**Product**
A small hexapod stage: a six-axis nanopositioner that aligns a lens, mirror or fibre inside a cryostat or vacuum chamber.

**Who needs it**
Low-temperature optics labs. Alignment made warm is lost on cooling, so they must correct it cold, then switch off without drift or heat.

**Targets**
- Travel ±2.5 mm along and ±3° about each axis, one axis at a time
- Payload 0.4 kg, centre of mass up to 10 mm off axis, stage upright
- Some users mount it on a side wall and want the same motion there
- Also moves on the bench, in room air
- Steps of 1 µm or finer when cold; strut lengths read to 0.1 µm
- Holds its pose with power off
- An 8 mm beam on the base's axis passes throughout the travel
- Mass below 350 g
- Drive voltage up to 100 V, from users' amplifiers

**Must fit**
- Radiation shield: 85 mm bore, 75 mm height through all travel, without optic and cables
- Cold plate: three M3 screws from below, equally spaced on a 36 mm circle; some plates use toe clamps instead
- Optic plates: three M2 screws on a 26 mm circle, three on a 41 mm circle midway between them, and a 2 mm dowel 17.5 mm from the axis, in line with an inner screw

**Environment**
- 4 K to 300 K, air to 1e-9 mbar, bake at 80 °C
- Non-magnetic, no grease, no trapped gas

**Volume and cost**
60 a year. Premium product: performance comes before cost.

**Maker**
A precision instrument firm with sheet cutting, printing, machining, grinding, erosion, bonding and clean assembly. Suppliers offer castings, mouldings, forgings, springs, coatings, ceramics, optics and electronics.

**Design reasoning**

**1. What the struts must do**

The payload weighs 0.4 × 9.81 = 3.9 N. Six struts at 13.5° from vertical share it as 3.9 / (6 × 0.97) = 0.67 N each. Ten millimetres off centre, the worst strut carries more than twice that. I size for 0.5 kg at 13 mm, the inner screw circle: an estimated 3 N per strut. Friction in the joints comes on top.

Lifting the platform 2.5 mm takes 2.5 × 0.97 = 2.4 mm of stroke. I give each strut ±3.1 mm.

**2. Six struts around a beam**

The platform can shift 2.5 mm, so an 8 mm beam needs a hole of 8 + 2 × 2.5 = 13 mm. I make it 15 mm in both plates.

The feet stand in three pairs on a Ø70 base, 27 mm from the axis. The heads stand 18 mm out, regrouped so that neighbouring pairs meet at each platform lobe. A wider base would lean the struts more and resist side loads better, but the sensor heads already reach 36 mm from the axis, and the fibres must turn in the 6 mm left to the shield wall. Steep struts favour upright use; side mounting pays for it.

**3. A drive that locks by friction**

- *Screw drive:* it would hold far more. At 0.25 mm pitch, 5 mm of travel is 20 turns on a dry thread, and each strut also needs a thrust bearing and a turning motor.
- *Stick-slip rod:* a piezo moves two jaws that grip a straight rod. It holds unpowered and fits a Ø15 body. I choose this and accept the lower thrust.

The jaw spring squeezes with about 33 N. At a friction of 0.2 the two jaws hold 2 × 0.2 × 33 = 13 N.

Cold, the stack moves about 0.95 µm at 80 V. If it returns in 10 µs, the acceleration is 2 × 0.95 µm / (10 µs)² = 19,000 m/s². The 1.8 g rod would need 34 N to follow. Friction gives 13 N, so the jaws slip and the rod stays.

The same edge pulls back about 1.6 g of clamp, nut and springs, which takes 30 N plus the 13 N of friction. A disc spring keeps about 130 N on the stack, so the ceramic stays in compression.

The jaw clamp is beryllium copper, with 0.3 mm leaf hinges. Its hollow stem passes through the ring stack, which leaves the strut's axis free for light.

**4. Ball joints, not flexures**

A flexure pushes back as it bends, and a 2.5 mm sideways move turns every joint by 2.5 / 53 = 0.047 rad. A Ø1 titanium flexure 4.6 mm long then needs 114,000 × 0.049 × 0.047 / 4.6 = 57 Nmm. Two per strut push back with 2 × 57 / 53 = 2.2 N, or 13 N for six struts. Six steep drives at 7 N can push sideways with at most 6 × 7 × 0.23 = 10 N. A thinner flexure is softer, but a knock bends it more easily.

I use Ø4 balls on Ø2 necks, in lapped bronze cones. The balls are small because each drive has to turn them against friction. A 0.4 mm beryllium copper leaf, bowed 0.17 mm over a pressure ring, loads each ball with about 18 N. That exceeds the 13 N at which the jaws slip, so a pull slips the rod before it unseats a ball.

A Ø1 pin across each lower ball runs in a slot in its seat and stops the strut body spinning, which would wind up the leads and fibre.

**5. Measuring on the strut's axis**

Step counting fails, because a step shrinks from about 800 nm to a few hundred under load. An encoder 5 mm beside the rod fails too: 0.04 mm of play over guides 14 mm apart tilts the rod by 0.003 rad, a 14 µm error.

So a fibre interferometer sends its beam in at the foot. A fold mirror turns it up the axis, and a ball retroreflector on the rod's tip returns it however the rod tilts or spins. The sensor flange slides ±0.2 mm to centre the beam.

**6. Materials for 4 K and vacuum**

The plates and strut bodies are titanium grade 5: non-magnetic, and shrinking together. Most of the 310 g is titanium; stainless steel, 1.8 times as dense, would break the mass limit. Bare titanium galls, so it runs on bronze or carries a coating: molybdenum disulphide on balls and threaded spigots, chromium nitride on rods. Screws are silver plated. Blind stud holes and cavities are vented. The cold plate and the optic cover the joint screws' pockets, which would then breathe only past the threads and the mounting faces. So grooves 1 mm wide and 0.3 mm deep lead from these pockets, and from the lead clamps' screw holes, straight out to the rim. They cost about 2.5% of the base's contact face and 5% of the platform's.

**7. Making 60 a year**

That is 360 struts and 720 joints, too few to repay moulds or dies.

- **Base and platform:** milled, stress relieved, sloping joint faces finished on five axes, mounting faces grooved, then lapped.
- **Strut housing, sleeve, cap, collar:** turned from bar, then milled. They join by M11 × 0.5 threads with reliefs. Registers with 0.02 mm play at both ends of the sleeve line up the guide bush and jaws.
- **Output rod, ball studs, preload nut:** turned; the rod is then ground and coated, the balls polished and coated.
- **Torque pins:** cut from beryllium copper wire.
- **Jaw clamp:** turned, then wire-eroded, so its cuts run straight through.
- **Joint housing, sensor flange, lead clamp:** milled from flat bar.
- **Leaves, jaw springs, side plates:** laser-cut flat; the jaw spring's gap is eroded.
- **Seats, rings, bushes:** turned bronze. Each ring is lapped to its own joint, which is slow but sets the preload.
- **Bought:** piezo stacks, disc springs, sensor heads, mirrors, retroreflectors, screws.

**8. Order of assembly**

1. Press in the ball seats and lap their cones. Clean and bake the pieces.
2. Solder the leads to the stack, feed them out through the housing wall and seat the stack. Add jaw clamp, disc spring and nut. Turn the nut 110° past touch: 0.5 × 110/360 = 0.15 mm of spring travel. Lock it with epoxy, pot the leads and click on the jaw spring.
3. Screw on the sleeve. Insert the rod with its retroreflector, then the collar with its bush, and the side plate.
4. Bond the fold mirror into the cap and screw the cap on. Fit the sensor and slide it to the strongest return signal.
5. Thread ring, leaf and housing onto each ball stud, screw in the studs and add the lower pins.
6. Screw the struts to the base, then the platform to the struts.
7. Clamp the leads in slack loops, calibrate and cycle cold.

**9. Check against the brief**

The model does not yet have one change that the table calls for: the balance spring for side walls.

| Target | Verdict |
|---|---|
| ±2.5 mm, ±3° | Met: vertical travel needs 2.4 of 3.1 mm stroke; the joints need about 7° of the 15° their housings allow |
| 0.4 kg, upright | To be tested: estimated 6 N at my larger load, against 7 N rated cold |
| Same motion on a side wall | Missed: even centred, the payload alone puts about 6.6 N on the worst strut, and joint friction takes it past 7 N. It should hold there but cannot be relied on to drive. Before release for side walls, a soft balance spring, hung from a bracket on the base, must be added to carry the payload's weight; its pull over the travel, its mass and its room inside the shield have to be worked out |
| Room air | To be tested: damp air raises joint friction; very damp air may need a dry purge |
| 1 µm steps, cold | To be tested: a strut steps about 0.8 µm unloaded, but its steep stance turns that into 0.8 / 0.234 = 3.4 µm of platform motion sideways. There a strut must step 0.23 µm, so a lower drive voltage at which the jaws still slip has to be worked out first |
| 0.1 µm reading | To be tested |
| Holds unpowered | To be tested: estimated 13 N grip, against 3 N upright and about 10 N on a side wall |
| 8 mm beam | Met: 15 − 2 × 2.5 = 10 mm at full shift |
| Shield | Met: about Ø74 over the sensor heads in the 85 mm bore, 67.5 mm high at full lift of the 75 mm allowed |
| Below 350 g | Met: about 310 g |
| Up to 100 V | Met: 80 V cold, 48 V warm |
| Cold plate and optic plates | Met: three M3 on Ø36; three M2 on Ø26 and three on Ø41, midway between; a Ø2 dowel hole 17.5 mm out, in line with an inner screw; plus ledges for toe clamps |
| 4 K, 1e-9 mbar, 80 °C bake | To be tested |
| Non-magnetic, no grease, no trapped gas | Met for magnetism and grease, by materials and dry coatings. To be tested for trapped gas: the longest venting groove, 11 mm, passes about 2 cm³/s of thin gas, so the pressure in its 0.06 cm³ pocket falls to about a third every 0.06 / 2 = 0.03 s. Before any stage is released, a pump-down test must confirm it |
| Premium cost | Not costed |

Trade-offs, of which the first stays open:
- There is no transport lock. Tightening an optic can slip the jaws, so a jig must hold the platform by its three slots. A knock in transit can slip them too: the jig, not yet drawn, must be designed to lock the platform for shipping as well.
- The lower strut screws are reached from under the base, so changing a strut means taking the stage off its plate and calibrating again.

design.py (build123d, millimetres) builds the pieces and their assembly, and ends with product, the parts list, where each made piece names the folder of its shop programs. Its other words: bodies: what moves as one, the first standing still; joins: how the copies of a body hold; joints: a tree, each at 0 in the pose drawn; holds_by: the pair that keeps a setting, or hand, or load; stops: copies that meet at the end of a range; loops: pins that close a linkage; order: each copy with the way it comes from, and how far; show: about six seconds of the product at work; carries: the load of its use; yearly: how many are made in a year; spec: the ratings, loads, sizes and flows of such a product; harnesses: wires and cables with their ends, holds and runs, cut to length.

FILE: design.py
"""Cryogenic six-axis hexapod: six stick-slip piezo struts between sprung ball joints."""
from math import cos, radians, sin, tan

from build123d import *


# Layout: three pairs of struts; (left, right) as seen from outside
SECTORS = (0, 120, 240)
FOOT_X, FOOT_R, FOOT_Z = 7.6, 26.2, 7.5  # centre of a lower ball
STRUT_L, LEAN, SPLAY = 53.4, 13, 3.7
STROKE = 3.1  # each way
FOOT_TURN, HEAD_TURN, BODY_TURN, COLLAR_TURN = (-22, 42), (55, -55), (20, 130), (20, -10)

# Base
BASE_D, BASE_T, APERTURE = 70, 5.3, 15
PAD_W, VALLEY_W = 34, 21
LEDGE_R, LEDGE_Z, LEDGE_CORNER, GUSSET_SLOPE = 28.5, 2.3, 2.2, 24
LEDGES = ((-14.5, -7), (-4, 14.5))  # from, to across each valley, a gusset between them
MOUNT_R = 18  # three M3 (ISO 261) for the cold plate
BREATHER_W, BREATHER_DEPTH = 1, 0.3  # grooves in both mounting faces
CLAMP_L, CLAMP_W, CLAMP_T, CLAMP_CORNER, CLAMP_R, CLAMP_PITCH = 20, 4.8, 3, 1, 26.1, 15
CLAMP_GAP_W, CLAMP_GAP, CLAMP_BORE, CLAMP_SINK = 10.6, 0.9, 3.2, 1.7  # squeezes the 1.1 twisted pairs

# Platform
HEIGHT, PLATFORM_D, PLATFORM_T = 65, 53, 8.5
WAIST_R, SCALLOP_R = 20.3, 34
PAYLOAD_R = (13, 20.5)  # two rings of three M2, ISO 261
DOWEL_R, DOWEL_D, INDEX_W, INDEX_DEPTH = 17.5, 2, 1.6, 2.4
WELL_AT, WELL_D = (-3.2, 23.3), 3.5
JIG_W, JIG_R, JIG_Z = 4.4, 17, -4.4

# Ball joint: z from the ball's centre toward the strut
BALL_D, BALL_FLAT, NECK_D, NECK_L, NECK_R, STUD_L = 4, 1.7, 2, 4.6, 0.5, 3.5  # small, as each drive turns all twelve balls
FLARE_Z, SHOULDER_D = 2.1, 3
PLATE_Z = 1  # face of base or platform
SEAT_D, SEAT_BORE, SEAT_THREAD, SEAT_Z = 7, 5.2, 2.5, (-3.1, 0.6)  # an M2.5 screw jacks a worn seat out
PIN_D, PIN_L, PIN_PLAY, PIN_SLOT_Z, NICK_Z = 1, 6.8, 0.05, -1.3, -2.1
PIN_SLOT_W = 1.15  # closes by about 0.06 as the seat is pressed in
JOINT_W, JOINT_H, JOINT_SIDE_R, JOINT_END_R, JOINT_EDGE, JOINT_PITCH = 11.6, 3.5, 9.5, 4.5, 0.3, 12.4
MOUTH_D, MOUTH_DEPTH, THROAT_D = 8.6, 1, 4.8
WINDOW_W, WINDOW_H, RIDGE_H, RIDGE_W = 8, 1.8, 1.2, 0.4
CAGE, CAGE_CORNER = (9, 9.6), 1.4
LEAF_T, LEAF_PLAY, LEAF_EYE, EYE_CORNER, LEAF_LOBE_X, LEAF_LOBE_R = 0.4, 0.3, (7, 8.5), 1.2, 2.5, 3.5
LEAF_SET, LEAF_LIFT = 0.17, 0.08  # each pressure ring is lapped until its leaf has this set
CAGE_H = RIDGE_H + LEAF_SET + LEAF_LIFT
RING_D, RING_BORE, RING_CONE, RING_Z = 6, 3.1, 36, (1, PLATE_Z + RIDGE_H - LEAF_T + LEAF_SET)
RING_LIP_D, RING_RIM_Z, RING_SINK = 4, 1.15, 0.5  # room for the swing of torque pin and neck
HEAD_BORE, BASE_GRIP, PLATFORM_GRIP = 4.2, 3, 2  # the joints' M2 screws
M16_CLEAR, M16_CORE, M16_DEPTH, M2_CLEAR, M2_CORE, M2_DEPTH = 1.8, 1.25, 3.6, 2.2, 1.6, 4.2

# Strut: z from the lower ball's centre
# Lower stud, cap, housing and sleeve are a set: screwed together as blanks, scribed from the stud's cross hole, then milled
CAP_Z, HOUSING_Z, SLEEVE_Z, COLLAR_Z = 8, 14.8, 24.5, 42.9
CAP_H, HOUSING_H, SLEEVE_H = HOUSING_Z - CAP_Z, SLEEVE_Z - HOUSING_Z, COLLAR_Z - SLEEVE_Z
HOUSING_D, SLEEVE_D, ROD_D = 14, 15, 6
STRUT_THREAD, FINE, SPIGOT_L, SOCKET_L = 11, 0.5, 3, 3.4  # the spigots carry MoS2 against galling
STRUT_BORE = STRUT_THREAD - FINE
REGISTER_D, REGISTER_L, LOCATING = 11.2, 1, 0.02  # registers with this play line the guide bush up with the jaws
RELIEF_W, RELIEF_DEPTH = 1, 0.35
EDGE = 0.2
PRESS = 0.04  # bronze in titanium; 0.012 of it is lost at 4 K
RUNNER_PLAY, ROD_PLAY = 0.05, 0.07  # 0.04 of each is left when coated, pressed in and cold
NOTCH_W, NOTCH_H = 3, 1.6
CAP_NOTCH_W, CAP_NOTCH_H, CAP_NOTCH_DEPTH = 2.5, 2.2, 1.3
FLAT_X, SIDE_Z, SIDE_T, SIDE_CORNER, SIDE_PLAY = 6.2, 7, 0.8, 1.3, 0.3
SIDE_SCREWS = ((-3, 1.8), (3, -1.8))
SIDE_OUTLINE = ((-4.2, 3.2), (-4.2, -2.6), (-2.2, -6), (4.2, -6), (4.2, 4.6), (1, 6.8))
SIGHT_D, SIGHT_AT = 2.5, (-0.2, -1.8)  # window under the side plate
RECESS_D, COLLAR_T, HEX_AF, HEX_H = 12.8, 1.2, 9, 1.7
BUSH_D, BUSH_L, BUSH_TOP, COLLAR_BORE = 7.6, 4.4, 0.6, 6.4

# Inertia drive
RUNNER_D, TIP_Z, CENTRE_D = 2.5, 22, 1.6
STOP_D, STOP_T, RIB_BORE, RIB_T = 7.3, 0.8, 6.4, 0.7
STOP_Z = COLLAR_Z + BUSH_TOP - BUSH_L - STROKE - STOP_T
RIB_Z = STOP_Z - STROKE - SLEEVE_Z
RUNNER_L, ROD_L = STOP_Z - TIP_Z, STRUT_L - NECK_L - STOP_Z
ROD_TIP_D, ROD_TAPER, ROD_HOLE, ROD_VENT_D = 4, 1.4, 5.6, 1
ROD_NECK_D, ROD_NECK_R, ROD_NECK_Z = 4.7, 1.5, ROD_L - 4.7
DECK_Z, DECK_T, STACK_ROOM = 5.8, 1.5, 8.8
STACK_D, STACK_BORE, STACK_H = 8, 4.5, 7
STEM_D, STEM_L, STEM_THREAD_L, STEM_BORE, TAIL_L, PILOT_D, PILOT_L = 4, 11.5, 3.1, 2.7, 2, 4.4, 0.5
DISC_D, DISC_BORE, DISC_T, DISC_FREE, DISC_FITTED = 8, 4.2, 0.4, 0.6, 0.45  # DIN 2093 A 8: 130 N on the stack
NUT_D, NUT_H, NUT_SLOT_W, NUT_SLOT_H = 7, 2.4, 1, 0.6
JAW_FOOT, JAW_Z, JAW_H, JAW_D, JAW_GAP, JAW_LAND, HINGE_Y, HINGE_T = 0.8, 2.3, 4, 5, 2, 0.4, 1.7, 0.3
GROOVE_D, GROOVE_Z, GROOVE_W = 4.6, 2.7, 0.85
CLIP_D, CLIP_W, CLIP_TAPER, CLIP_T, CLIP_SET, NOSE_W, NOSE_VEE = 8, 1.3, 0.7, 0.8, 0.14, 1.8, 0.04  # clears the side screws all round
LEAD_R, LEAD_TURN, LEAD_GROOVE, LEAD_Z, LEAD_HOLE, LEAD_DEPTH = 4.5, 105, 3, 6.4, 1.8, 3
SOLDER_Z, SOLDER_PITCH = 5, 1  # the stack's two side terminals

# Interferometer
BEAM_ANGLE, FACE_TOP, PORT_DOWN = 35, 5.8, 3.6
CAVITY_D, CAVITY_Z, CAP_HOLE_Z, BEAM_HOLE, PORT_DEPTH = 9, 4.8, 3, 1.6, 5.2
FACE_END, CAVITY_VENT_D, CAVITY_VENT_R = -5.5, 1, 3.6
VENT_D, VENT_Z, VENT_TURN = 1.2, 2.3, 130
FLANGE_T, FLANGE_HEX, FLANGE_H, CROWN_R, EAR_R = 1, 4.5, 3.2, 4.5, 1.6
FLANGE_OUTLINE = ((-7.5, -2.6), (7.5, -2.6), (2.6, 3), (-2.6, 3))
FLANGE_SCREWS = ((-4, -1), (4, -1))
FLANGE_HOLE = 2  # the flange slides 0.2 each way to centre the beam on the target
SENSOR_D, SENSOR_BORE, SENSOR_L, FIBRE_L = 2.4, 2.42, 7, 20
MIRROR_D, PRISM, PRISM_Z, PRISM_SEAT, PRISM_CORNER = 2, 3, 4.3, (2.7, 4.8), 0.8
MIRROR_Z = TIP_Z + CENTRE_D / 2 - MIRROR_D / 2 / sin(radians(45))

ON_FLOOR = (Align.CENTER, Align.CENTER, Align.MIN)
HANGING = (Align.CENTER, Align.CENTER, Align.MAX)
PAD = Pos(0, -FOOT_R, FOOT_Z) * Rot(-LEAN, 0, 0)
PORT = Pos(HOUSING_D / 2, 0, FACE_TOP) * Rot(0, BEAM_ANGLE, 0) * Plane.YZ.location * Pos(0, -PORT_DOWN)
FLAT = Pos(FLAT_X, 0, SIDE_Z) * Plane.YZ.location
LEAD_PORT = Rot(0, 0, LEAD_TURN) * Pos(LEAD_R, 0)
LEAD_EXIT = Rot(0, 0, LEAD_TURN) * Pos(HOUSING_D / 2, 0, LEAD_Z) * Rot(0, 135, 0)
FOLD_Z = PORT.position.Z + PORT.position.X * tan(radians(BEAM_ANGLE))
VALLEYS = [Rot(0, 0, a + 60) for a in SECTORS]
GUSSET = Pos(LEDGES[0][1], -LEDGE_R, BASE_T) * Rot(GUSSET_SLOPE, 0, 0)
PAYLOAD_HOLES = [*PolarLocations(PAYLOAD_R[0], 3, -90), *PolarLocations(PAYLOAD_R[1], 3, 90)]
DOWEL, INDEX = Rot(0, 0, 150) * Pos(DOWEL_R, 0), Rot(0, 0, -30) * Pos(PLATFORM_D / 2, 0)
CLAMPS = [v * Pos(0, -CLAMP_R, BASE_T) for v in VALLEYS]


class Strut:
    """Where the pieces of strut n stand."""

    def __init__(self, n):
        sector, right = divmod(n - 1, 2)
        self.n, self.side = n, 1 if right else -1
        self.pad = Rot(0, 0, SECTORS[sector]) * PAD
        ball = self.pad * Pos(self.side * FOOT_X, 0)
        line = ball * Rot(0, self.side * SPLAY, 0)
        self.axis = line * Rot(0, 0, -90)
        self.cap = self.axis * Pos(0, 0, CAP_Z)
        self.housing = self.axis * Pos(0, 0, HOUSING_Z) * Rot(0, 0, BODY_TURN[right])
        self.drive = self.housing * Pos(0, 0, DECK_Z)
        self.jaws = self.drive * Pos(0, 0, STACK_H)
        self.disc = self.drive * Pos(0, 0, -DECK_T - DISC_FITTED)
        self.sleeve = self.housing * Pos(0, 0, HOUSING_H)
        self.plate = self.sleeve * FLAT
        self.collar = self.axis * Pos(0, 0, COLLAR_Z) * Rot(0, 0, COLLAR_TURN[right])
        self.studs = self.axis, self.axis * Pos(0, 0, STRUT_L) * Rot(180, 0, 0)
        self.foot = ball * Rot(0, 0, FOOT_TURN[right])
        self.head = line * Pos(0, 0, STRUT_L) * Rot(0, -self.side * SPLAY, HEAD_TURN[right]) * Rot(180, 0, 0)
        self.seats = ball * Rot(0, 0, -90), self.head
        self.clamp = (sector - 1 + right) % 3


STRUTS = [Strut(n) for n in range(1, 7)]
JOINTS = [j for s in STRUTS for j in (s.foot, s.head)]


def screw_seat(joint, end, grip):
    return joint * Pos(end * JOINT_PITCH / 2, 0, PLATE_Z - grip) * Rot(180, 0, 0)


FOOT_SCREWS = [screw_seat(s.foot, end, BASE_GRIP) for s in STRUTS for end in (-1, 1)]
HEAD_SCREWS = [screw_seat(s.head, end, PLATFORM_GRIP) for s in STRUTS for end in (-1, 1)]


def section(*points):
    """Half section of a round piece, from (diameter, z) points."""
    with BuildSketch(Plane.XZ) as half:
        Polygon(*[(d / 2, z) for d, z in points], align=None)
    return half.sketch


def spigot(d, z, way):
    """Section points of a fine-threaded spigot, from its relief to its chamfered end."""
    root = d - 2 * RELIEF_DEPTH
    steps = (root, 0), (root, RELIEF_W), (d, RELIEF_W), (d, SPIGOT_L - EDGE), (d - 2 * EDGE, SPIGOT_L)
    return [(dia, z + way * along) for dia, along in steps]


def socket(d, z, way):
    """Section points of the thread that takes a spigot."""
    return (d, z), (d, z + way * SOCKET_L), (d - FINE, z + way * SOCKET_L)


def press_fit(d, low, high):
    """Section points of a seat that is pressed into a hole of d, chamfered end first."""
    tight = d + PRESS
    return (tight - EDGE, low), (tight, low + 2 * EDGE), (tight, high)


def breathers(screws, *others):
    """Outline of the grooves that vent covered screw holes straight out to a plate's rim."""
    pockets = [Rot(0, 0, a) * Pos(at.position.X, at.position.Y) for a in SECTORS for at in screws[:4]]  # four to each pair of struts
    with BuildSketch() as grooves:
        with Locations(*pockets, *others):
            Rectangle(BREATHER_W, BASE_D / 2, align=(Align.CENTER, Align.MAX))
    return grooves.sketch


def make_base():
    with BuildPart() as pad:
        with BuildSketch(Plane.XY.offset(BASE_T)):
            Rectangle(PAD_W, BASE_D, align=(Align.CENTER, Align.MAX))
            with Locations(VALLEYS[0], VALLEYS[2]):
                Rectangle(VALLEY_W, BASE_D, mode=Mode.SUBTRACT)
        extrude(amount=FOOT_Z)
        split(bisect_by=Plane(PAD).offset(PLATE_Z), keep=Keep.BOTTOM)
    with BuildPart() as base:
        Box(2 * BASE_D, 2 * BASE_D, BASE_T, align=ON_FLOOR)
        with PolarLocations(0, 3):
            add(pad.part)
        Cylinder(BASE_D / 2, BASE_D, mode=Mode.INTERSECT)
        with BuildSketch(Plane.XY.offset(LEDGE_Z)):  # ledges for toe clamps
            for left, right in LEDGES:
                with Locations(*[v * Pos(left, -LEDGE_R) for v in VALLEYS]):
                    RectangleRounded(right - left, VALLEY_W, LEDGE_CORNER, align=(Align.MIN, Align.MAX))
        extrude(amount=FOOT_Z, mode=Mode.SUBTRACT)
        with Locations(*[v * GUSSET for v in VALLEYS]):
            Box(LEDGES[1][0] - LEDGES[0][1], VALLEY_W, BASE_T, align=(Align.MIN, Align.MAX, Align.MIN), mode=Mode.SUBTRACT)
        Hole(APERTURE / 2)
        with PolarLocations(MOUNT_R, 3, 90):
            Hole(3 / 2)
        with Locations(*CLAMPS), GridLocations(CLAMP_PITCH, 0, 2, 1):
            Hole(1.6 / 2)
        with Locations(*[s.foot * Pos(0, 0, SEAT_Z[0]) for s in STRUTS]):
            Cylinder(SEAT_D / 2, SEAT_D, align=ON_FLOOR, mode=Mode.SUBTRACT)
        clamp_holes = [v * Pos(end * CLAMP_PITCH / 2, -CLAMP_R) for v in VALLEYS for end in (-1, 1)]
        extrude(breathers(FOOT_SCREWS, *clamp_holes), BREATHER_DEPTH, mode=Mode.SUBTRACT)
        with Locations(*FOOT_SCREWS):
            Cylinder(HEAD_BORE / 2, PLATFORM_T, align=ON_FLOOR, mode=Mode.SUBTRACT)
            Hole(M2_CLEAR / 2)
    return base.part


def lobes():
    with BuildSketch() as outline:
        Circle(PLATFORM_D / 2)
        with PolarLocations(WAIST_R + SCALLOP_R, 3, -90):
            Circle(SCALLOP_R, mode=Mode.SUBTRACT)
    return outline.sketch


def make_platform():
    drop = Pos(0, 0, -HEIGHT)
    with BuildPart() as platform:
        with BuildSketch():
            add(lobes())
            with Locations(INDEX):
                SlotOverall(2 * INDEX_DEPTH, INDEX_W, mode=Mode.SUBTRACT)
        extrude(amount=-PLATFORM_T)
        for s in STRUTS[::2]:  # one facet square to each pair of struts
            split(bisect_by=Plane(drop * s.head).offset(PLATE_Z), keep=Keep.BOTTOM)
        Hole(APERTURE / 2)
        with Locations(*PAYLOAD_HOLES):
            CounterBoreHole(M2_CORE / 2, 2 / 2, M2_DEPTH)
        with Locations(DOWEL):
            Hole(DOWEL_D / 2)
        with Locations(WELL_AT):  # for a thermometer or a thermal braid
            Hole(WELL_D / 2)
        with BuildSketch(Plane.XY.offset(JIG_Z)):  # for the height jig, which also holds it while the optic is screwed on
            with PolarLocations(WAIST_R, 3, -90):
                SlotOverall(2 * (WAIST_R - JIG_R), JIG_W)
        extrude(amount=-PLATFORM_T, mode=Mode.SUBTRACT)
        with Locations(*[drop * s.head * Pos(0, 0, SEAT_Z[0]) for s in STRUTS]):
            Cylinder(SEAT_D / 2, SEAT_D, align=ON_FLOOR, mode=Mode.SUBTRACT)
        extrude(breathers(HEAD_SCREWS), -BREATHER_DEPTH, mode=Mode.SUBTRACT)
        with Locations(*[drop * at for at in HEAD_SCREWS]):
            Cylinder(HEAD_BORE / 2, PLATFORM_T, align=ON_FLOOR, mode=Mode.SUBTRACT)
            Hole(M2_CLEAR / 2)
    return platform.part


def make_lead_clamp():
    with BuildPart() as clamp:
        Box(CLAMP_L, CLAMP_W, CLAMP_T, align=ON_FLOOR)
        chamfer(clamp.edges().filter_by(Axis.Z), CLAMP_CORNER)
        Box(CLAMP_GAP_W, CLAMP_W, CLAMP_GAP, align=ON_FLOOR, mode=Mode.SUBTRACT)
        with Locations((0, 0, CLAMP_T)), GridLocations(CLAMP_PITCH, 0, 2, 1):
            CounterBoreHole(M16_CLEAR / 2, CLAMP_BORE / 2, CLAMP_SINK)
    return clamp.part


def oval():
    """Outline of a joint housing: four tangent arcs."""
    with BuildSketch() as outline:
        for side, mode in ((1, Mode.ADD), (-1, Mode.INTERSECT)):
            with Locations((0, side * (JOINT_SIDE_R - JOINT_W / 2))):
                Circle(JOINT_SIDE_R, mode=mode)
        fillet(outline.vertices(), JOINT_END_R)
    return outline.sketch


def make_joint_housing():
    with BuildPart() as housing:
        extrude(oval(), JOINT_H)
        chamfer(housing.edges().group_by(Axis.Z)[-1], JOINT_EDGE)
        Box(WINDOW_W, 2 * JOINT_W, RIDGE_H, align=ON_FLOOR, mode=Mode.SUBTRACT)
        with BuildSketch():  # its roof stops leaf and ring when the strut is pulled
            RectangleRounded(*CAGE, CAGE_CORNER)
        extrude(amount=CAGE_H, mode=Mode.SUBTRACT)
        with BuildSketch():  # leaves the two ridges that bend the leaf
            with PolarLocations(CAGE[1] / 2 + RIDGE_W, 2, 90):
                Rectangle(JOINT_W, JOINT_W, align=(Align.MIN, Align.CENTER))
        extrude(amount=WINDOW_H, mode=Mode.SUBTRACT)
        with Locations((0, 0, JOINT_H)):
            CounterBoreHole(THROAT_D / 2, MOUTH_D / 2, MOUTH_DEPTH)
        with GridLocations(JOINT_PITCH, 0, 2, 1):
            Hole(2 / 2)
    return housing.part


def make_joint_spring():
    # Bowed by LEAF_SET over the pressure ring it presses with 18 N, more than the jaws can pull; drawn flat
    with BuildSketch() as eye:
        Rectangle(*LEAF_EYE)
        with PolarLocations(LEAF_LOBE_X + LEAF_LOBE_R, 2):
            Circle(LEAF_LOBE_R, mode=Mode.SUBTRACT)
        fillet(eye.vertices(), EYE_CORNER)
    with BuildPart() as leaf:
        with BuildSketch():
            Rectangle(WINDOW_W - 2 * LEAF_PLAY, 2 * JOINT_W)
            add(oval(), mode=Mode.INTERSECT)
            RectangleRounded(CAGE[0] - LEAF_PLAY, CAGE[1] - LEAF_PLAY, CAGE_CORNER)
            add(eye.sketch, mode=Mode.SUBTRACT)
        extrude(amount=LEAF_T)
    return leaf.part


def cone_d(half_angle, z):
    """Diameter, z from the ball's centre, of a cone that touches the ball."""
    return BALL_D / cos(radians(half_angle)) - 2 * z * tan(radians(half_angle))


def cone_z(half_angle, d):
    return (cone_d(half_angle, 0) - d) / 2 / tan(radians(half_angle))


SEAT_INSIDE = [(SEAT_BORE + 2 * EDGE, SEAT_Z[1]), (SEAT_BORE, 0), (SEAT_BORE, -cone_z(45, SEAT_BORE)), (SEAT_THREAD, -cone_z(45, SEAT_THREAD))]
RING_INSIDE = [(cone_d(RING_CONE, RING_Z[0]), RING_Z[0]), (RING_BORE, cone_z(RING_CONE, RING_BORE)),
               (RING_BORE, RING_Z[1] - RING_SINK), (RING_BORE + 2 * RING_SINK, RING_Z[1])]
RING_UNDERSIDE = [(RING_LIP_D, RING_Z[0]), (RING_D, RING_RIM_Z)]


def make_ball_seat():
    """Its cone is lapped round to a master ball after it is pressed in."""
    with BuildPart() as seat:
        revolve(section(*SEAT_INSIDE, (SEAT_THREAD, SEAT_Z[0]), *press_fit(SEAT_D, *SEAT_Z)), Axis.Z)
        with Locations((0, 0, PIN_SLOT_Z)):  # guides the torque pin
            Box(2 * SEAT_D, PIN_SLOT_W, SEAT_D, align=ON_FLOOR, mode=Mode.SUBTRACT)
        with BuildSketch(Plane.XY.offset(NICK_Z)):  # vents the room under the ball
            SlotOverall(BALL_D, PIN_D)
        extrude(amount=SEAT_D, mode=Mode.SUBTRACT)
    return seat.part


def make_pressure_ring():
    with BuildPart() as ring:
        revolve(section(*RING_INSIDE, (RING_D, RING_Z[1]), *RING_UNDERSIDE[::-1]), Axis.Z)
    return ring.part


STUD_TOP = NECK_L + STUD_L
STUD_SHANK = [(1.5, STUD_TOP), (2, STUD_TOP - 0.25), (2, NECK_L + RELIEF_W), (1.5, NECK_L + RELIEF_W), (1.5, NECK_L), (SHOULDER_D, NECK_L)]
STUD_FLARE = [(SHOULDER_D, NECK_L - EDGE), (NECK_D, FLARE_Z)]


def make_ball_stud():
    with BuildPart() as stud:
        Sphere(BALL_D / 2, rotation=(0, 0, 90))
        revolve(section((0, STUD_TOP), *STUD_SHANK, *STUD_FLARE, (NECK_D, 0), (0, 0)), Axis.Z)
        fillet(stud.edges().filter_by_position(Axis.Z, NECK_D / 2, BALL_D / 2), NECK_R)
        split(bisect_by=Plane.XY.offset(-BALL_FLAT))
        with Locations(Plane.YZ):  # for the tommy bar, and at the foot for the torque pin
            Hole((PIN_D + PIN_PLAY) / 2)
    return stud.part


def make_torque_pin():
    with BuildPart() as pin:
        Cylinder(PIN_D / 2, PIN_L, align=ON_FLOOR)
    return pin.part


CAP_LOW = NECK_L - CAP_Z
CAP_OUTSIDE = [(ROD_D - 2 * EDGE, CAP_LOW), (ROD_D, CAP_LOW + EDGE), (ROD_D, 0), (HOUSING_D - 2 * EDGE, 0), (HOUSING_D, EDGE),
               (HOUSING_D, CAP_H - EDGE), (HOUSING_D - 2 * EDGE, CAP_H)]
CAP_VENT = Rot(0, 0, VENT_TURN) * Pos(HOUSING_D / 2, 0, VENT_Z) * Rot(0, 90, 0)
CAVITY_VENT = Rot(0, 0, VENT_TURN) * Pos(CAVITY_VENT_R, 0, CAVITY_Z)
CAP_NOTCHES = [Rot(0, 0, side * VENT_TURN) * Pos(HOUSING_D / 2, 0) for side in (1, -1)]


def prism_seat():
    """Pocket for the fold mirror, which is bonded against its back wall."""
    with BuildSketch() as seat:
        with Locations((-PRISM / 2, 0)):
            RectangleRounded(*PRISM_SEAT, PRISM_CORNER, align=(Align.MIN, Align.CENTER))
    return seat.sketch


def make_foot_cap():
    stud_hole = (0, CAP_HOLE_Z), (M2_CORE, CAP_HOLE_Z), (M2_CORE, CAP_LOW + M2_DEPTH), (2, CAP_LOW + M2_DEPTH), (2, CAP_LOW)
    with BuildPart() as cap:
        revolve(section(*CAP_OUTSIDE, *spigot(STRUT_THREAD, CAP_H, 1), (CAVITY_D, CAP_H + SPIGOT_L), (CAVITY_D, CAVITY_Z), (0, CAVITY_Z), *stud_hole), Axis.Z)
        with BuildSketch(Plane.XY.offset(CAP_H)):  # spanner notches
            with Locations(*CAP_NOTCHES):
                SlotOverall(2 * CAP_NOTCH_DEPTH, CAP_NOTCH_W)
        extrude(amount=-CAP_NOTCH_H, mode=Mode.SUBTRACT)
        extrude(Pos(0, 0, PRISM_Z) * prism_seat(), PRISM, mode=Mode.SUBTRACT)
        with Locations(PORT):
            with Locations((0, FACE_END)):
                Box(HOUSING_D, HOUSING_D, HOUSING_D, align=(Align.CENTER, Align.MIN, Align.MIN), mode=Mode.SUBTRACT)
            Hole(BEAM_HOLE / 2, PORT_DEPTH)
            with Locations(*FLANGE_SCREWS):
                CounterBoreHole(M16_CORE / 2, 1.6 / 2, M16_DEPTH, PORT_DEPTH)
        with Locations(CAP_VENT):  # vents the stud's hole
            Hole(VENT_D / 2, HOUSING_D / 2)
        with Locations(CAVITY_VENT):
            Hole(CAVITY_VENT_D / 2, CAVITY_Z - VENT_Z)
    return cap.part


def make_sensor_flange():
    with BuildPart() as flange:
        with BuildSketch() as plate:
            Polygon(*FLANGE_OUTLINE, align=None)
            fillet(plate.vertices().group_by(Axis.Y)[-1], CROWN_R)
            fillet(plate.vertices().group_by(Axis.Y)[0], EAR_R)
        extrude(amount=FLANGE_T)
        with BuildSketch():
            RegularPolygon(FLANGE_HEX / 2, 6, major_radius=False)
        extrude(amount=FLANGE_H)
        Hole(SENSOR_BORE / 2)
        with Locations(*FLANGE_SCREWS):
            Hole(FLANGE_HOLE / 2)
    return flange.part


HOUSING_TOP = HOUSING_H + REGISTER_L + SPIGOT_L
HOUSING_OUTSIDE = [(HOUSING_D - 2 * EDGE, 0), (HOUSING_D, EDGE), (HOUSING_D, HOUSING_H)]
HOUSING_REGISTER = [(REGISTER_D - LOCATING, HOUSING_H + REGISTER_L), (REGISTER_D - LOCATING, HOUSING_H)]


def make_strut_housing():
    deck = (STRUT_BORE, DECK_Z - DECK_T), (STEM_D, DECK_Z - DECK_T), (STEM_D, DECK_Z), (STACK_ROOM, DECK_Z)
    with BuildPart() as housing:
        revolve(section(*socket(STRUT_THREAD, 0, 1), *deck, (STACK_ROOM, HOUSING_TOP), *spigot(STRUT_THREAD, HOUSING_H + REGISTER_L, 1)[::-1],
                        *HOUSING_REGISTER, *HOUSING_OUTSIDE[::-1]), Axis.Z)
        split(bisect_by=Plane.YZ.offset(FLAT_X), keep=Keep.BOTTOM)
        Box(NOTCH_W, 2 * HOUSING_D, NOTCH_H, align=ON_FLOOR, mode=Mode.SUBTRACT)  # spanner notches
        with Locations(LEAD_PORT * Pos(0, 0, DECK_Z)):  # room for the stack's terminals and leads
            Cylinder(LEAD_GROOVE / 2, HOUSING_TOP, align=ON_FLOOR, mode=Mode.SUBTRACT)
        with Locations(LEAD_EXIT):
            Hole(LEAD_HOLE / 2, LEAD_DEPTH)
    return housing.part


def make_guide_bush():
    with BuildPart() as bush:
        revolve(section((ROD_D, 0), *press_fit(BUSH_D, 0, BUSH_L), (ROD_D, BUSH_L)), Axis.Z)
    return bush.part


STEM_OUTSIDE = [(STEM_D - 3 * EDGE, -STEM_L), (STEM_D - LOCATING, 1.5 * EDGE - STEM_L), (STEM_D - LOCATING, -PILOT_L),
                (PILOT_D, -PILOT_L), (PILOT_D, 0), (STACK_D, 0)]
GRIP_Z = GROOVE_Z + CLIP_T / 2  # the jaws bear on short lands level with their spring
JAW_SLOT = [(HINGE_Y, JAW_H + 1), (HINGE_Y, 2 * GRIP_Z - JAW_Z), (JAW_GAP / 2, GRIP_Z + JAW_LAND / 2), (JAW_GAP / 2, GRIP_Z - JAW_LAND / 2),
            (HINGE_Y, JAW_Z), (HINGE_Y, JAW_FOOT)]
JAW_CUTS = [JAW_SLOT + [(-y, z) for y, z in reversed(JAW_SLOT)],  # between the jaws, then outside each leaf hinge
            *[[(side * y, z) for y, z in ((HINGE_Y + HINGE_T, JAW_FOOT), (STACK_D, JAW_FOOT), (STACK_D, JAW_Z), (HINGE_Y + HINGE_T, JAW_Z))] for side in (1, -1)]]


def make_jaw_clamp():
    """Two jaws on leaf hinges: they carry the rod along on the stack's slow ramp and slip on its fast one.

    The hollow stem centres them in the deck, draws their foot down on the stack and is the runner's tail bearing.
    """
    groove = (JAW_D, GROOVE_Z), (GROOVE_D, GROOVE_Z), (GROOVE_D, GROOVE_Z + GROOVE_W), (JAW_D, GROOVE_Z + GROOVE_W)
    with BuildPart() as clamp:
        revolve(section((0, -STEM_L), *STEM_OUTSIDE, (STACK_D, JAW_FOOT), (JAW_D, JAW_FOOT), *groove, (JAW_D, JAW_H), (0, JAW_H)), Axis.Z)
        Hole((RUNNER_D - RUNNER_PLAY) / 2)
        with Locations(Pos(0, 0, -STEM_L) * Rot(180, 0, 0)):  # running fit in the foot, clear below it
            CounterBoreHole(RUNNER_D / 2, STEM_BORE / 2, STEM_L + JAW_FOOT - TAIL_L, STEM_L + JAW_Z)
        for cut in JAW_CUTS:
            with BuildSketch(Plane.YZ):
                Polygon(*cut, align=None)
            extrude(amount=STACK_D, both=True, mode=Mode.SUBTRACT)
    return clamp.part


def make_preload_nut():
    """Turned 110 degrees past touch to load the disc spring, then locked with a drop of epoxy."""
    with BuildPart() as nut:
        Cylinder(NUT_D / 2, NUT_H, align=ON_FLOOR)
        Hole(STEM_D / 2)
        with Locations((0, 0, NUT_H)):
            Box(NUT_D, NUT_SLOT_W, NUT_SLOT_H, align=HANGING, mode=Mode.SUBTRACT)
    return nut.part


def nose_gap(stock=0):
    """Outline between the jaw spring's noses, whose shallow vees click over the jaws."""
    y = (GROOVE_D - CLIP_SET) / 2 - stock
    vee = (NOSE_W, y - 2 * NOSE_VEE), (0, y), (-NOSE_W, y - 2 * NOSE_VEE)
    return [(side * x, side * y) for side in (1, -1) for x, y in vee]


def make_jaw_spring(stock=0):
    with BuildPart() as spring:
        with BuildSketch():
            Rectangle(CLIP_D, 2 * CLIP_D, align=(Align.MAX, Align.CENTER))
            with Locations((CLIP_TAPER, 0)):
                Circle(CLIP_D / 2 - CLIP_W + CLIP_TAPER, mode=Mode.SUBTRACT)
            Rectangle(NOSE_W, 2 * CLIP_D)
            Circle(CLIP_D / 2, mode=Mode.INTERSECT)
            Polygon(*nose_gap(stock), align=None, mode=Mode.SUBTRACT)
        extrude(amount=CLIP_T)
    return spring.part


def side_pocket():
    """Outline of the flat for the side plate: its roof, opened out past the sleeve."""
    left, right, apex = (Vector(SIDE_OUTLINE[i]) + Vector(0, SIDE_PLAY) for i in (0, -2, -1))
    left, right = 2 * left - apex, 3 * right - 2 * apex
    with BuildSketch() as pocket:
        Polygon(left, (left.X, -2 * SIDE_Z), (right.X, -2 * SIDE_Z), right, apex, align=None)
        fillet(pocket.vertices().sort_by(Axis.Y)[-1], SIDE_CORNER + SIDE_PLAY)
    return pocket.sketch


RECESS_Z = SLEEVE_H - COLLAR_T
SLEEVE_REGISTER = [(REGISTER_D + 2 * EDGE, 0), (REGISTER_D, EDGE), (REGISTER_D, REGISTER_L + EDGE)]
SLEEVE_RECESS = [(RECESS_D + 2 * EDGE, SLEEVE_H), (RECESS_D, SLEEVE_H - EDGE), (RECESS_D, RECESS_Z)]


def make_sleeve():
    rib = (STRUT_BORE, RIB_Z - RIB_T), (RIB_BORE, RIB_Z - RIB_T), (RIB_BORE, RIB_Z), (STRUT_BORE, RIB_Z)  # lower end stop
    with BuildPart() as sleeve:
        Cylinder(SLEEVE_D / 2, SLEEVE_H, align=ON_FLOOR)
        chamfer(sleeve.edges().filter_by(GeomType.CIRCLE), EDGE)
        revolve(section((0, 0), *SLEEVE_REGISTER, (STRUT_THREAD, REGISTER_L + EDGE), *socket(STRUT_THREAD, REGISTER_L, 1)[1:], *rib,
                        *socket(STRUT_THREAD, RECESS_Z, -1)[::-1], *SLEEVE_RECESS[::-1], (0, SLEEVE_H)), Axis.Z, mode=Mode.SUBTRACT)
        extrude(FLAT * side_pocket(), SLEEVE_D, mode=Mode.SUBTRACT)
        with Locations(FLAT):
            with Locations(*SIDE_SCREWS):  # their far ends vent the sleeve
                Hole(2 / 2)
            with Locations(SIGHT_AT):
                Hole(SIGHT_D / 2, 2)
    return sleeve.part


def make_side_plate():
    with BuildPart() as plate:
        with BuildSketch() as outline:
            Polygon(*SIDE_OUTLINE, align=None)
            fillet(outline.vertices(), SIDE_CORNER)
            for x, y in SIDE_SCREWS:
                SlotCenterPoint((2 * x, y), (x, y), M2_CLEAR, mode=Mode.SUBTRACT)
        extrude(amount=SIDE_T)
    return plate.part


COLLAR_D, COLLAR_LOW = RECESS_D - LOCATING, -COLLAR_T - SPIGOT_L
COLLAR_RIM = [(COLLAR_D - 2 * EDGE, -COLLAR_T), (COLLAR_D, EDGE - COLLAR_T), (COLLAR_D, 0)]


def make_collar():
    with BuildPart() as collar:
        revolve(section((0, 0), *COLLAR_RIM[::-1], *spigot(STRUT_THREAD, -COLLAR_T, -1), (0, COLLAR_LOW)), Axis.Z)
        with BuildSketch():
            RegularPolygon(HEX_AF / 2, 6, major_radius=False, rotation=30)
        extrude(amount=HEX_H)
        Hole(COLLAR_BORE / 2)
        with Locations((0, 0, COLLAR_LOW)):
            Hole(BUSH_D / 2, BUSH_TOP - COLLAR_LOW)
    return collar.part


RUNNER_OUTSIDE = [(RUNNER_D - RUNNER_PLAY - 2 * EDGE, -RUNNER_L), (RUNNER_D - RUNNER_PLAY, 3 * EDGE - RUNNER_L), (RUNNER_D - RUNNER_PLAY, 0)]
ROD_OUTSIDE = [(STOP_D, 0), (STOP_D, STOP_T), (ROD_D - ROD_PLAY, STOP_T), (ROD_D - ROD_PLAY, ROD_L - ROD_TAPER), (ROD_TIP_D, ROD_L)]
ROD_VENT = Pos(ROD_NECK_D / 2, 0, ROD_NECK_Z) * Rot(0, 90, 0)


def make_output_rod():
    """Runner, stop ring and rod in one piece; z = 0 under the stop ring."""
    stud_hole = [(d, ROD_L - depth) for d, depth in ((2, 0), (2, M2_DEPTH), (M2_CORE, M2_DEPTH), (M2_CORE, ROD_HOLE), (0, ROD_HOLE))]
    centre = (0, CENTRE_D / 2 - RUNNER_L), (CENTRE_D, -RUNNER_L)  # seats the target on the axis
    with BuildPart() as rod:
        revolve(section(*centre, *RUNNER_OUTSIDE, *ROD_OUTSIDE, *stud_hole), Axis.Z)
        with Locations((0, 0, ROD_NECK_Z)):
            Torus(ROD_NECK_D / 2 + ROD_NECK_R, ROD_NECK_R, mode=Mode.SUBTRACT)
        with Locations(ROD_VENT):  # vents the stud's hole
            Hole(ROD_VENT_D / 2, ROD_NECK_D / 2)
    return rod.part


def make_piezo_stack():
    with BuildPart() as stack:
        Cylinder(STACK_D / 2, STACK_H, align=ON_FLOOR)
        Hole(STACK_BORE / 2)
    return stack.part


def make_disc_spring():
    with BuildPart() as disc:
        revolve(section((DISC_BORE, 0), (DISC_D, DISC_FITTED - DISC_T), (DISC_D, DISC_FITTED), (DISC_BORE, DISC_T)), Axis.Z)
    return disc.part


def make_fold_mirror():
    """Its face halves the angle between the sensor's beam and the strut's axis."""
    slope, hit = tan(radians(45 - BEAM_ANGLE / 2)), FOLD_Z - PRISM_Z
    with BuildPart() as prism:
        with BuildSketch(Plane.XZ):
            Polygon((hit * slope, 0), ((hit - PRISM) * slope, PRISM), (-PRISM / 2, PRISM), (-PRISM / 2, 0), align=None)
        extrude(amount=PRISM / 2, both=True)
    return prism.part


def make_sensor_head():
    with BuildPart() as head:
        Cylinder(SENSOR_D / 2, SENSOR_L, align=ON_FLOOR)
        fillet(head.edges().sort_by(Axis.Z)[-1], 0.8)
    return head.part


def make_target_mirror():
    """A cat's eye: it sends the beam back on itself however the rod tilts or turns."""
    with BuildPart() as ball:
        Sphere(MIRROR_D / 2)
    return ball.part


def make_screw(d, length, six_lobe=False):
    head_d, head_h, key = {1.6: (3, 1.6, 1.5), 2: (3.8, 1.55 if six_lobe else 2, 1.5)}[d]
    with BuildPart() as screw:
        Cylinder(head_d / 2, head_h, align=ON_FLOOR)
        chamfer(screw.edges().sort_by(Axis.Z)[-1], d / 10)
        Cylinder(d / 2, length, align=HANGING)
        with BuildSketch(Plane.XY.offset(head_h)):
            if six_lobe:
                Circle(0.9)
                with PolarLocations(0.95, 6):
                    Circle(0.3, mode=Mode.SUBTRACT)
            else:
                RegularPolygon(key / 2, 6, major_radius=False)
        extrude(amount=-0.55 * head_h, mode=Mode.SUBTRACT)
    return screw.part


if __name__ == "__main__":
    def copies(piece, places):
        return [place * piece for place in places]

    assembly = Compound(children=[
        Location() * make_base(),  # Base-1
        Pos(0, 0, HEIGHT) * make_platform(),  # Platform-1
        *copies(make_lead_clamp(), CLAMPS),  # Lead clamp
        *copies(make_screw(1.6, 5), [c * Pos(e * CLAMP_PITCH / 2, 0, CLAMP_T - CLAMP_SINK) for c in CLAMPS for e in (-1, 1)]),  # Clamp screw
        *copies(make_ball_seat(), [at for s in STRUTS for at in s.seats]),  # Ball seat
        *copies(make_ball_stud(), [at for s in STRUTS for at in s.studs]),  # Ball stud
        *copies(make_torque_pin(), [s.axis * Pos(-PIN_L / 2, 0) * Rot(0, 90, 0) for s in STRUTS]),  # Torque pin
        *copies(make_pressure_ring(), JOINTS),  # Pressure ring
        *copies(make_joint_spring(), [j * Pos(0, 0, PLATE_Z + RIDGE_H - LEAF_T) for j in JOINTS]),  # Joint spring
        *copies(make_joint_housing(), [j * Pos(0, 0, PLATE_Z) for j in JOINTS]),  # Joint housing
        *copies(make_screw(2, 6), FOOT_SCREWS),  # Base screw
        *copies(make_screw(2, 5), HEAD_SCREWS),  # Platform screw
        *copies(make_foot_cap(), [s.cap for s in STRUTS]),  # Foot cap
        *copies(make_fold_mirror(), [s.cap * Pos(0, 0, PRISM_Z) for s in STRUTS]),  # Fold mirror
        *copies(make_sensor_flange(), [s.cap * PORT for s in STRUTS]),  # Sensor flange
        *copies(make_sensor_head(), [s.cap * PORT for s in STRUTS]),  # Sensor head
        *copies(make_screw(1.6, 4), [s.cap * PORT * Pos(*at, FLANGE_T) for s in STRUTS for at in FLANGE_SCREWS]),  # Flange screw
        *copies(make_strut_housing(), [s.housing for s in STRUTS]),  # Strut housing
        *copies(make_piezo_stack(), [s.drive for s in STRUTS]),  # Piezo stack
        *copies(make_jaw_clamp(), [s.jaws for s in STRUTS]),  # Jaw clamp
        *copies(make_disc_spring(), [s.disc for s in STRUTS]),  # Disc spring
        *copies(make_preload_nut(), [s.disc * Rot(180, 0, 0) for s in STRUTS]),  # Preload nut
        *copies(make_jaw_spring(), [s.jaws * Pos(0, 0, GROOVE_Z) for s in STRUTS]),  # Jaw spring
        *copies(make_sleeve(), [s.sleeve for s in STRUTS]),  # Sleeve
        *copies(make_side_plate(), [s.plate for s in STRUTS]),  # Side plate
        *copies(make_screw(2, 3, six_lobe=True), [s.plate * Pos(*at, SIDE_T) for s in STRUTS for at in SIDE_SCREWS]),  # Side screw
        *copies(make_output_rod(), [s.axis * Pos(0, 0, STOP_Z) for s in STRUTS]),  # Output rod
        *copies(make_target_mirror(), [s.axis * Pos(0, 0, MIRROR_Z) for s in STRUTS]),  # Target mirror
        *copies(make_collar(), [s.collar for s in STRUTS]),  # Collar
        *copies(make_guide_bush(), [s.collar * Pos(0, 0, BUSH_TOP) * Rot(180, 0, 0) for s in STRUTS]),  # Guide bush
    ])


def point(place, x=0, y=0, z=0):
    return list((place * Pos(x, y, z)).position)


def way(place, x=0, y=0, z=1):
    return list((place * Pos(x, y, z)).position - place.position)


def made(name, material, finish, **more):
    return {name: {"folder": name.lower().replace(" ", "_"), "material": material, "finish": finish, **more}}


def thread(male, d, pitch, z0, z1):
    return {"male": male, "d": d, "pitch": pitch, "from": [0, 0, z0], "to": [0, 0, z1]}


def put(names, coming_from, travel=12):
    return {"put": names.split(", "), "from": coming_from, "travel": travel}


def joint_steps(k):
    """Ring, leaf and housing are threaded onto stud k."""
    up = way(JOINTS[k - 1])
    return {"group": f"joint {k}", "steps": [
        {"put": [f"Ball stud-{k}"]}, put(f"Pressure ring-{k}", up), put(f"Joint spring-{k}", up), put(f"Joint housing-{k}", up)]}


def strut_steps(s):
    n, a, b = s.n, 2 * s.n - 1, 2 * s.n
    up, down, port = way(s.axis), way(s.axis, z=-1), way(s.cap * PORT)
    return [
        {"group": f"rod {n}", "steps": [{"put": [f"Output rod-{n}"]}, put(f"Target mirror-{n}", down)]},
        {"group": f"collar {n}", "steps": [{"put": [f"Collar-{n}"]}, put(f"Guide bush-{n}", down)]},
        {"group": f"cap {n}", "steps": [{"put": [f"Foot cap-{n}"]}, put(f"Fold mirror-{n}", up)]},
        {"group": f"sensor {n}", "steps": [{"put": [f"Sensor flange-{n}"]}, put(f"Sensor head-{n}", port)]},
        joint_steps(a), joint_steps(b),
        {"group": f"strut {n}", "steps": [
            {"put": [f"Strut housing-{n}"]}, put(f"Piezo stack-{n}", up), put(f"Jaw clamp-{n}", up, 15),
            put(f"Disc spring-{n}", down), put(f"Preload nut-{n}", down), put(f"Jaw spring-{n}", way(s.jaws, -1, 0, 0)),
            put(f"Sleeve-{n}", up), put(f"@rod {n}", up, 30), put(f"@collar {n}", up), put(f"Side plate-{n}", way(s.plate)),
            put(f"Side screw-{a}, Side screw-{b}", way(s.plate)), put(f"@cap {n}", down),
            put(f"@sensor {n}", port), put(f"Flange screw-{a}, Flange screw-{b}", port),  # tightened where the return signal peaks
            put(f"@joint {a}", down), put(f"@joint {b}", up), put(f"Torque pin-{n}", way(s.axis, 1, 0, 0))]},
        put(f"Ball seat-{a}", way(s.foot)),  # a keyed punch sets its slot square to the pad's edge
        put(f"@strut {n}", way(s.foot), 8), put(f"Base screw-{a}, Base screw-{b}", way(s.foot, z=-1), 15)]


def drive_leads(s):
    """Etched PTFE wires: down the housing's groove, potted in its wall, then twisted in a slack loop to a clamp on the base."""
    terminals = s.drive * Rot(0, 0, LEAD_TURN) * Pos(STACK_D / 2 + 0.4, 0, SOLDER_Z)
    outlet, clamp = s.housing * LEAD_EXIT, CLAMPS[s.clamp] * Pos(-s.side * 2, 0, CLAMP_GAP / 2)
    return {
        "name": f"Drive leads {s.n}", "after": f"Piezo stack-{s.n}",
        # Soldered to the stack's side terminals before it goes in, and running on to the cryostat's feedthrough
        "ends": {"stack": {"on": f"Piezo stack-{s.n}", "by": "solder", "at": point(terminals), "out": way(terminals, z=-1), "row": way(terminals, 0, 1, 0), "pitch": SOLDER_PITCH},
                 "amplifier": {"by": "open", "at": point(clamp, 0, -8), "out": way(clamp, 0, 1, 0), "pitch": 0.6, "fitted_in_place": True, "after": f"Lead clamp-{s.clamp + 1}"}},
        "holds": {"pot": {"by": "glue", "on": f"Strut housing-{s.n}", "at": point(outlet, z=-0.5), "along": way(outlet), "after": f"Preload nut-{s.n}"},
                  "clamp": {"by": f"Lead clamp-{s.clamp + 1}", "at": point(clamp), "along": way(clamp, 0, -1, 0), "after": f"Lead clamp-{s.clamp + 1}"}},
        "runs": [["stack", 4, "pot"],
                 {"via": ["pot", 40, point(s.axis, -11, -s.side * 3, 13), point(clamp, -s.side, 11, 2), "clamp", 8, "amplifier"], "cover": "twisted"}],
        "wires": [[f"DRIVE{s.n}", "stack.1", "amplifier.1", "AWG36 white PTFE", 0.1], [f"RETURN{s.n}", "stack.2", "amplifier.2", "AWG36 grey PTFE", 0.1]]}


def fibre(s):
    tip = s.cap * PORT * Pos(0, 0, SENSOR_L)
    return {
        "name": f"Fibre {s.n}",
        "ends": {"head": {"on": f"Sensor head-{s.n}", "by": "lead", "at": point(tip), "out": way(tip)},
                 "laser": {"by": "open", "body": f"strut {s.n}", "at": point(tip, z=FIBRE_L), "out": way(tip, z=-1)}},
        "runs": [["head", FIBRE_L, "laser"]],  # runs on, slack, to the laser outside the cryostat
        "cables": [{"kind": "white fibre", "d": 0.25, "from": "head", "to": "laser"}]}


def pose(move):
    about_top = Pos(0, 0, HEIGHT) * move * Pos(0, 0, -HEIGHT)
    lengths = {s.n: ((about_top * s.head).position - s.foot.position).length for s in STRUTS}
    return {"move": {f"drive {n}": round(length - STRUT_L, 3) for n, length in lengths.items()}, "seconds": 0.8}


TITANIUM, BRIGHT, BRONZE = "titanium grade 5", "bright titanium", "phosphor bronze"
PLATED = {"material": TITANIUM, "finish": "silver"}  # vacuum screws, silver plated against galling
SPRING_COPPER = "beryllium copper"  # mill-hardened, yields at 950 MPa

product = {
    "name": "Cryogenic six-axis piezo hexapod",
    "yearly": 60,
    "pieces": {
        **made("Base", TITANIUM, BRIGHT),
        **made("Platform", TITANIUM, BRIGHT),
        **made("Lead clamp", TITANIUM, BRIGHT),
        **made("Ball seat", BRONZE, "bronze"),
        **made("Torque pin", SPRING_COPPER, "copper"),
        **made("Ball stud", TITANIUM, BRIGHT, threads=[thread(True, 2, 0.4, NECK_L + RELIEF_W, NECK_L + STUD_L)]),
        **made("Pressure ring", BRONZE, "bronze"),
        **made("Joint spring", SPRING_COPPER, "silver", flexible=True),
        **made("Joint housing", TITANIUM, BRIGHT),
        **made("Foot cap", TITANIUM, BRIGHT, threads=[
            thread(True, STRUT_THREAD, FINE, CAP_H + RELIEF_W, CAP_H + SPIGOT_L), thread(False, 2, 0.4, CAP_LOW, CAP_LOW + M2_DEPTH)]),
        **made("Sensor flange", TITANIUM, BRIGHT),
        **made("Strut housing", TITANIUM, BRIGHT, threads=[
            thread(False, STRUT_THREAD, FINE, 0, SOCKET_L), thread(True, STRUT_THREAD, FINE, HOUSING_H + REGISTER_L + RELIEF_W, HOUSING_TOP)]),
        **made("Jaw clamp", SPRING_COPPER, "copper", threads=[thread(True, STEM_D, FINE, -STEM_L, STEM_THREAD_L - STEM_L)]),
        **made("Preload nut", TITANIUM, BRIGHT, threads=[thread(False, STEM_D, FINE, 0, NUT_H)]),
        **made("Jaw spring", SPRING_COPPER, "copper", flexible=True),
        **made("Sleeve", TITANIUM, BRIGHT, threads=[
            thread(False, STRUT_THREAD, FINE, REGISTER_L + EDGE, REGISTER_L + SOCKET_L), thread(False, STRUT_THREAD, FINE, RECESS_Z - SOCKET_L, RECESS_Z)]),
        **made("Side plate", TITANIUM, BRIGHT),
        **made("Output rod", TITANIUM, BRIGHT, threads=[thread(False, 2, 0.4, ROD_L - M2_DEPTH, ROD_L)]),
        **made("Collar", TITANIUM, BRIGHT, threads=[thread(True, STRUT_THREAD, FINE, COLLAR_LOW, -COLLAR_T - RELIEF_W)]),
        **made("Guide bush", BRONZE, "bronze"),
        "Piezo stack": {"bought": "multilayer piezo ring stack 8 x 4.5 x 7, 100 V 900 nF 0.4 W, cryogenic, ceramic insulated, with end shims and both terminals on one side",
                        "material": "ceramic PZT", "finish": "ceramic", "grams": 1.9},
        "Disc spring": {"bought": f"disc spring DIN 2093 A {DISC_D} x {DISC_BORE} x {DISC_T}, free height {DISC_FREE}", "material": SPRING_COPPER, "finish": "copper", "grams": 0.12},
        "Sensor head": {"bought": "fibre interferometer head 2.4 x 7, 1550 nm", "material": "glass", "finish": BRIGHT, "grams": 0.08},  # a lens in a titanium case
        "Fold mirror": {"bought": "gold-coated N-BK7 mirror prism 3 mm", "material": "glass", "finish": "gold", "grams": 0.03},  # shrinks much as titanium does; its angle is ground to order
        "Target mirror": {"bought": "ball retroreflector 2 mm, index 2.0, gold-backed", "material": "glass", "finish": "gold", "grams": 0.02},
        "Base screw": {"bought": "ISO4762 M2x6", **PLATED},
        "Platform screw": {"bought": "ISO4762 M2x5", **PLATED},
        "Clamp screw": {"bought": "ISO4762 M1.6x5", **PLATED},
        "Flange screw": {"bought": "ISO4762 M1.6x4", **PLATED},
        "Side screw": {"bought": "six-lobe cheese head screw ISO 14580 M2 x 3", **PLATED, "grams": 0.1, "threads": [thread(True, 2, 0.4, 0, -3)]}},
    "bodies": {
        "frame": ["Base-1"],
        "platform": ["Platform-1", *[f"Platform screw-{k}" for k in range(1, 13)],
                     *[f"{p}-{2 * s.n}" for s in STRUTS for p in ("Ball seat", "Pressure ring", "Joint spring", "Joint housing")]],
        **{f"strut {s.n}": [
            *[f"{p}-{s.n}" for p in ("Strut housing", "Foot cap", "Fold mirror", "Sensor flange", "Sensor head", "Jaw clamp", "Disc spring", "Preload nut",
                                     "Piezo stack", "Jaw spring", "Sleeve", "Side plate", "Collar", "Guide bush")],
            *[f"{p}-{2 * s.n - k}" for p in ("Flange screw", "Side screw") for k in (0, 1)], f"Ball stud-{2 * s.n - 1}"] for s in STRUTS},
        **{f"pin {s.n}": [f"Torque pin-{s.n}"] for s in STRUTS},
        **{f"rod {s.n}": [f"Output rod-{s.n}", f"Target mirror-{s.n}", f"Ball stud-{2 * s.n}"] for s in STRUTS}},
    "joins": [join for n in range(1, 7) for join in (
        [f"Ball seat-{2 * n - 1}", "Base-1", "press"], [f"Ball seat-{2 * n}", "Platform-1", "press"],
        [f"Guide bush-{n}", f"Collar-{n}", "press"], [f"Preload nut-{n}", f"Jaw clamp-{n}", "glue"],
        [f"Sensor head-{n}", f"Sensor flange-{n}", "glue"], [f"Fold mirror-{n}", f"Foot cap-{n}", "glue"],
        [f"Target mirror-{n}", f"Output rod-{n}", "glue"], [f"Jaw spring-{n}", f"Jaw clamp-{n}", "clamp"])],
    "joints": [
        # Each foot is a ball whose pin stops its spin; the ranges are the working swing, and the housing stops it 15 degrees off its axis
        *[{"name": f"rock {s.n}", "type": "hinge", "on": "frame", "moves": f"pin {s.n}", "at": point(s.axis), "axis": way(s.seats[0], 0, 1, 0),
           "range": [-9, 9]} for s in STRUTS],
        *[{"name": f"roll {s.n}", "type": "hinge", "on": f"pin {s.n}", "moves": f"strut {s.n}", "at": point(s.axis), "axis": way(s.axis, 1, 0, 0),
           "range": [-9, 9]} for s in STRUTS],
        # The round rod can also turn in the jaws, which the jaw spring presses onto it; its ball and its target lie on that axis
        *[{"name": f"drive {s.n}", "type": "slide", "on": f"strut {s.n}", "moves": f"rod {s.n}", "at": point(s.jaws), "axis": way(s.axis),
           "holds_by": [f"Jaw clamp-{s.n}", f"Output rod-{s.n}"], "range": [-STROKE, STROKE]} for s in STRUTS],
        # All six heads are alike, and are stopped 15 degrees off their housings' axes
        {"name": "head 1", "type": "ball", "on": "rod 1", "moves": "platform", "at": point(STRUTS[0].head), "axis": way(STRUTS[0].axis), "range": [-9, 9]}],
    "loops": [{"type": "ball", "between": [f"rod {s.n}", "platform"], "at": point(s.head), "axis": way(s.axis)} for s in STRUTS[1:]],
    "stops": [{"joint": f"drive {n}", "at": at, "between": [f"Output rod-{n}", f"{stop}-{n}"]} for n in range(1, 7) for at, stop in ((-STROKE, "Sleeve"), (STROKE, "Guide bush"))],
    "order": [
        {"put": ["Base-1"]},
        *[step for s in STRUTS for step in strut_steps(s)],
        {"group": "platform", "steps": [{"put": ["Platform-1"]}, *[put(f"Ball seat-{2 * s.n}", way(s.head)) for s in STRUTS]]},
        put("@platform", [0, 0, 1]),
        *[put(f"Platform screw-{2 * s.n - 1}, Platform screw-{2 * s.n}", way(s.head, z=-1), 15) for s in STRUTS],
        *[{"put": names, "path": [[0, 0, 8], way(at, 0, -20, 0)]} for k, at in enumerate(CLAMPS, 1)
          for names in ([f"Lead clamp-{k}"], [f"Clamp screw-{2 * k - 1}", f"Clamp screw-{2 * k}"])]],
    "harnesses": [harness(s) for s in STRUTS for harness in (drive_leads, fibre)],
    "show": [pose(move) for move in (Pos(0, 0, 3), Pos(0, 0, -3), Pos(3, 0, 0), Pos(0, -3, 0), Rot(4, 0, 0), Rot(0, 4, 0), Rot(0, 0, 4), Pos(0, 0, 0))],
    "carries": [{"on": ["Platform-1"], "newtons": 5}],
    "spec": {
        # 80 V cold and 48 V warm; the watts are those of six drives stepping warm at 200 Hz
        "size": [BASE_D, BASE_D, HEIGHT], "grams": 310, "volts": 80, "watts": 2.5, "mbar": 1e-9, "bake_c": 80, "range_c": [-269, 40],
        "vacuum": ["Base-1", "Platform-1"],  # every piece stands in the vacuum
        "mates": [["Base-1", "M3", [0, MOUNT_R, 0], [0, 0, -1]], ["Base-1", f"PCD {2 * MOUNT_R}"], ["Platform-1", "M2", [0, -PAYLOAD_R[0], HEIGHT], [0, 0, 1]]],
        "loads": [{"on": "Platform-1", "newtons": 5, "way": [0, 0, -1], "at": [0, -PAYLOAD_R[0], HEIGHT]}],
        # The motor is the stack with its jaws; cold, its 0.95 um stroke on a 10 us edge still steps against 7 N.
        # Of the 6 N, half lifts the payload 13 mm off centre and half turns the preloaded balls
        "work": [{"drive": f"drive {s.n}", "by": "motor", "out": f"drive {s.n}", "travel": 2 * STROKE, "newtons": 6, "rated": 7} for s in STRUTS]},
}
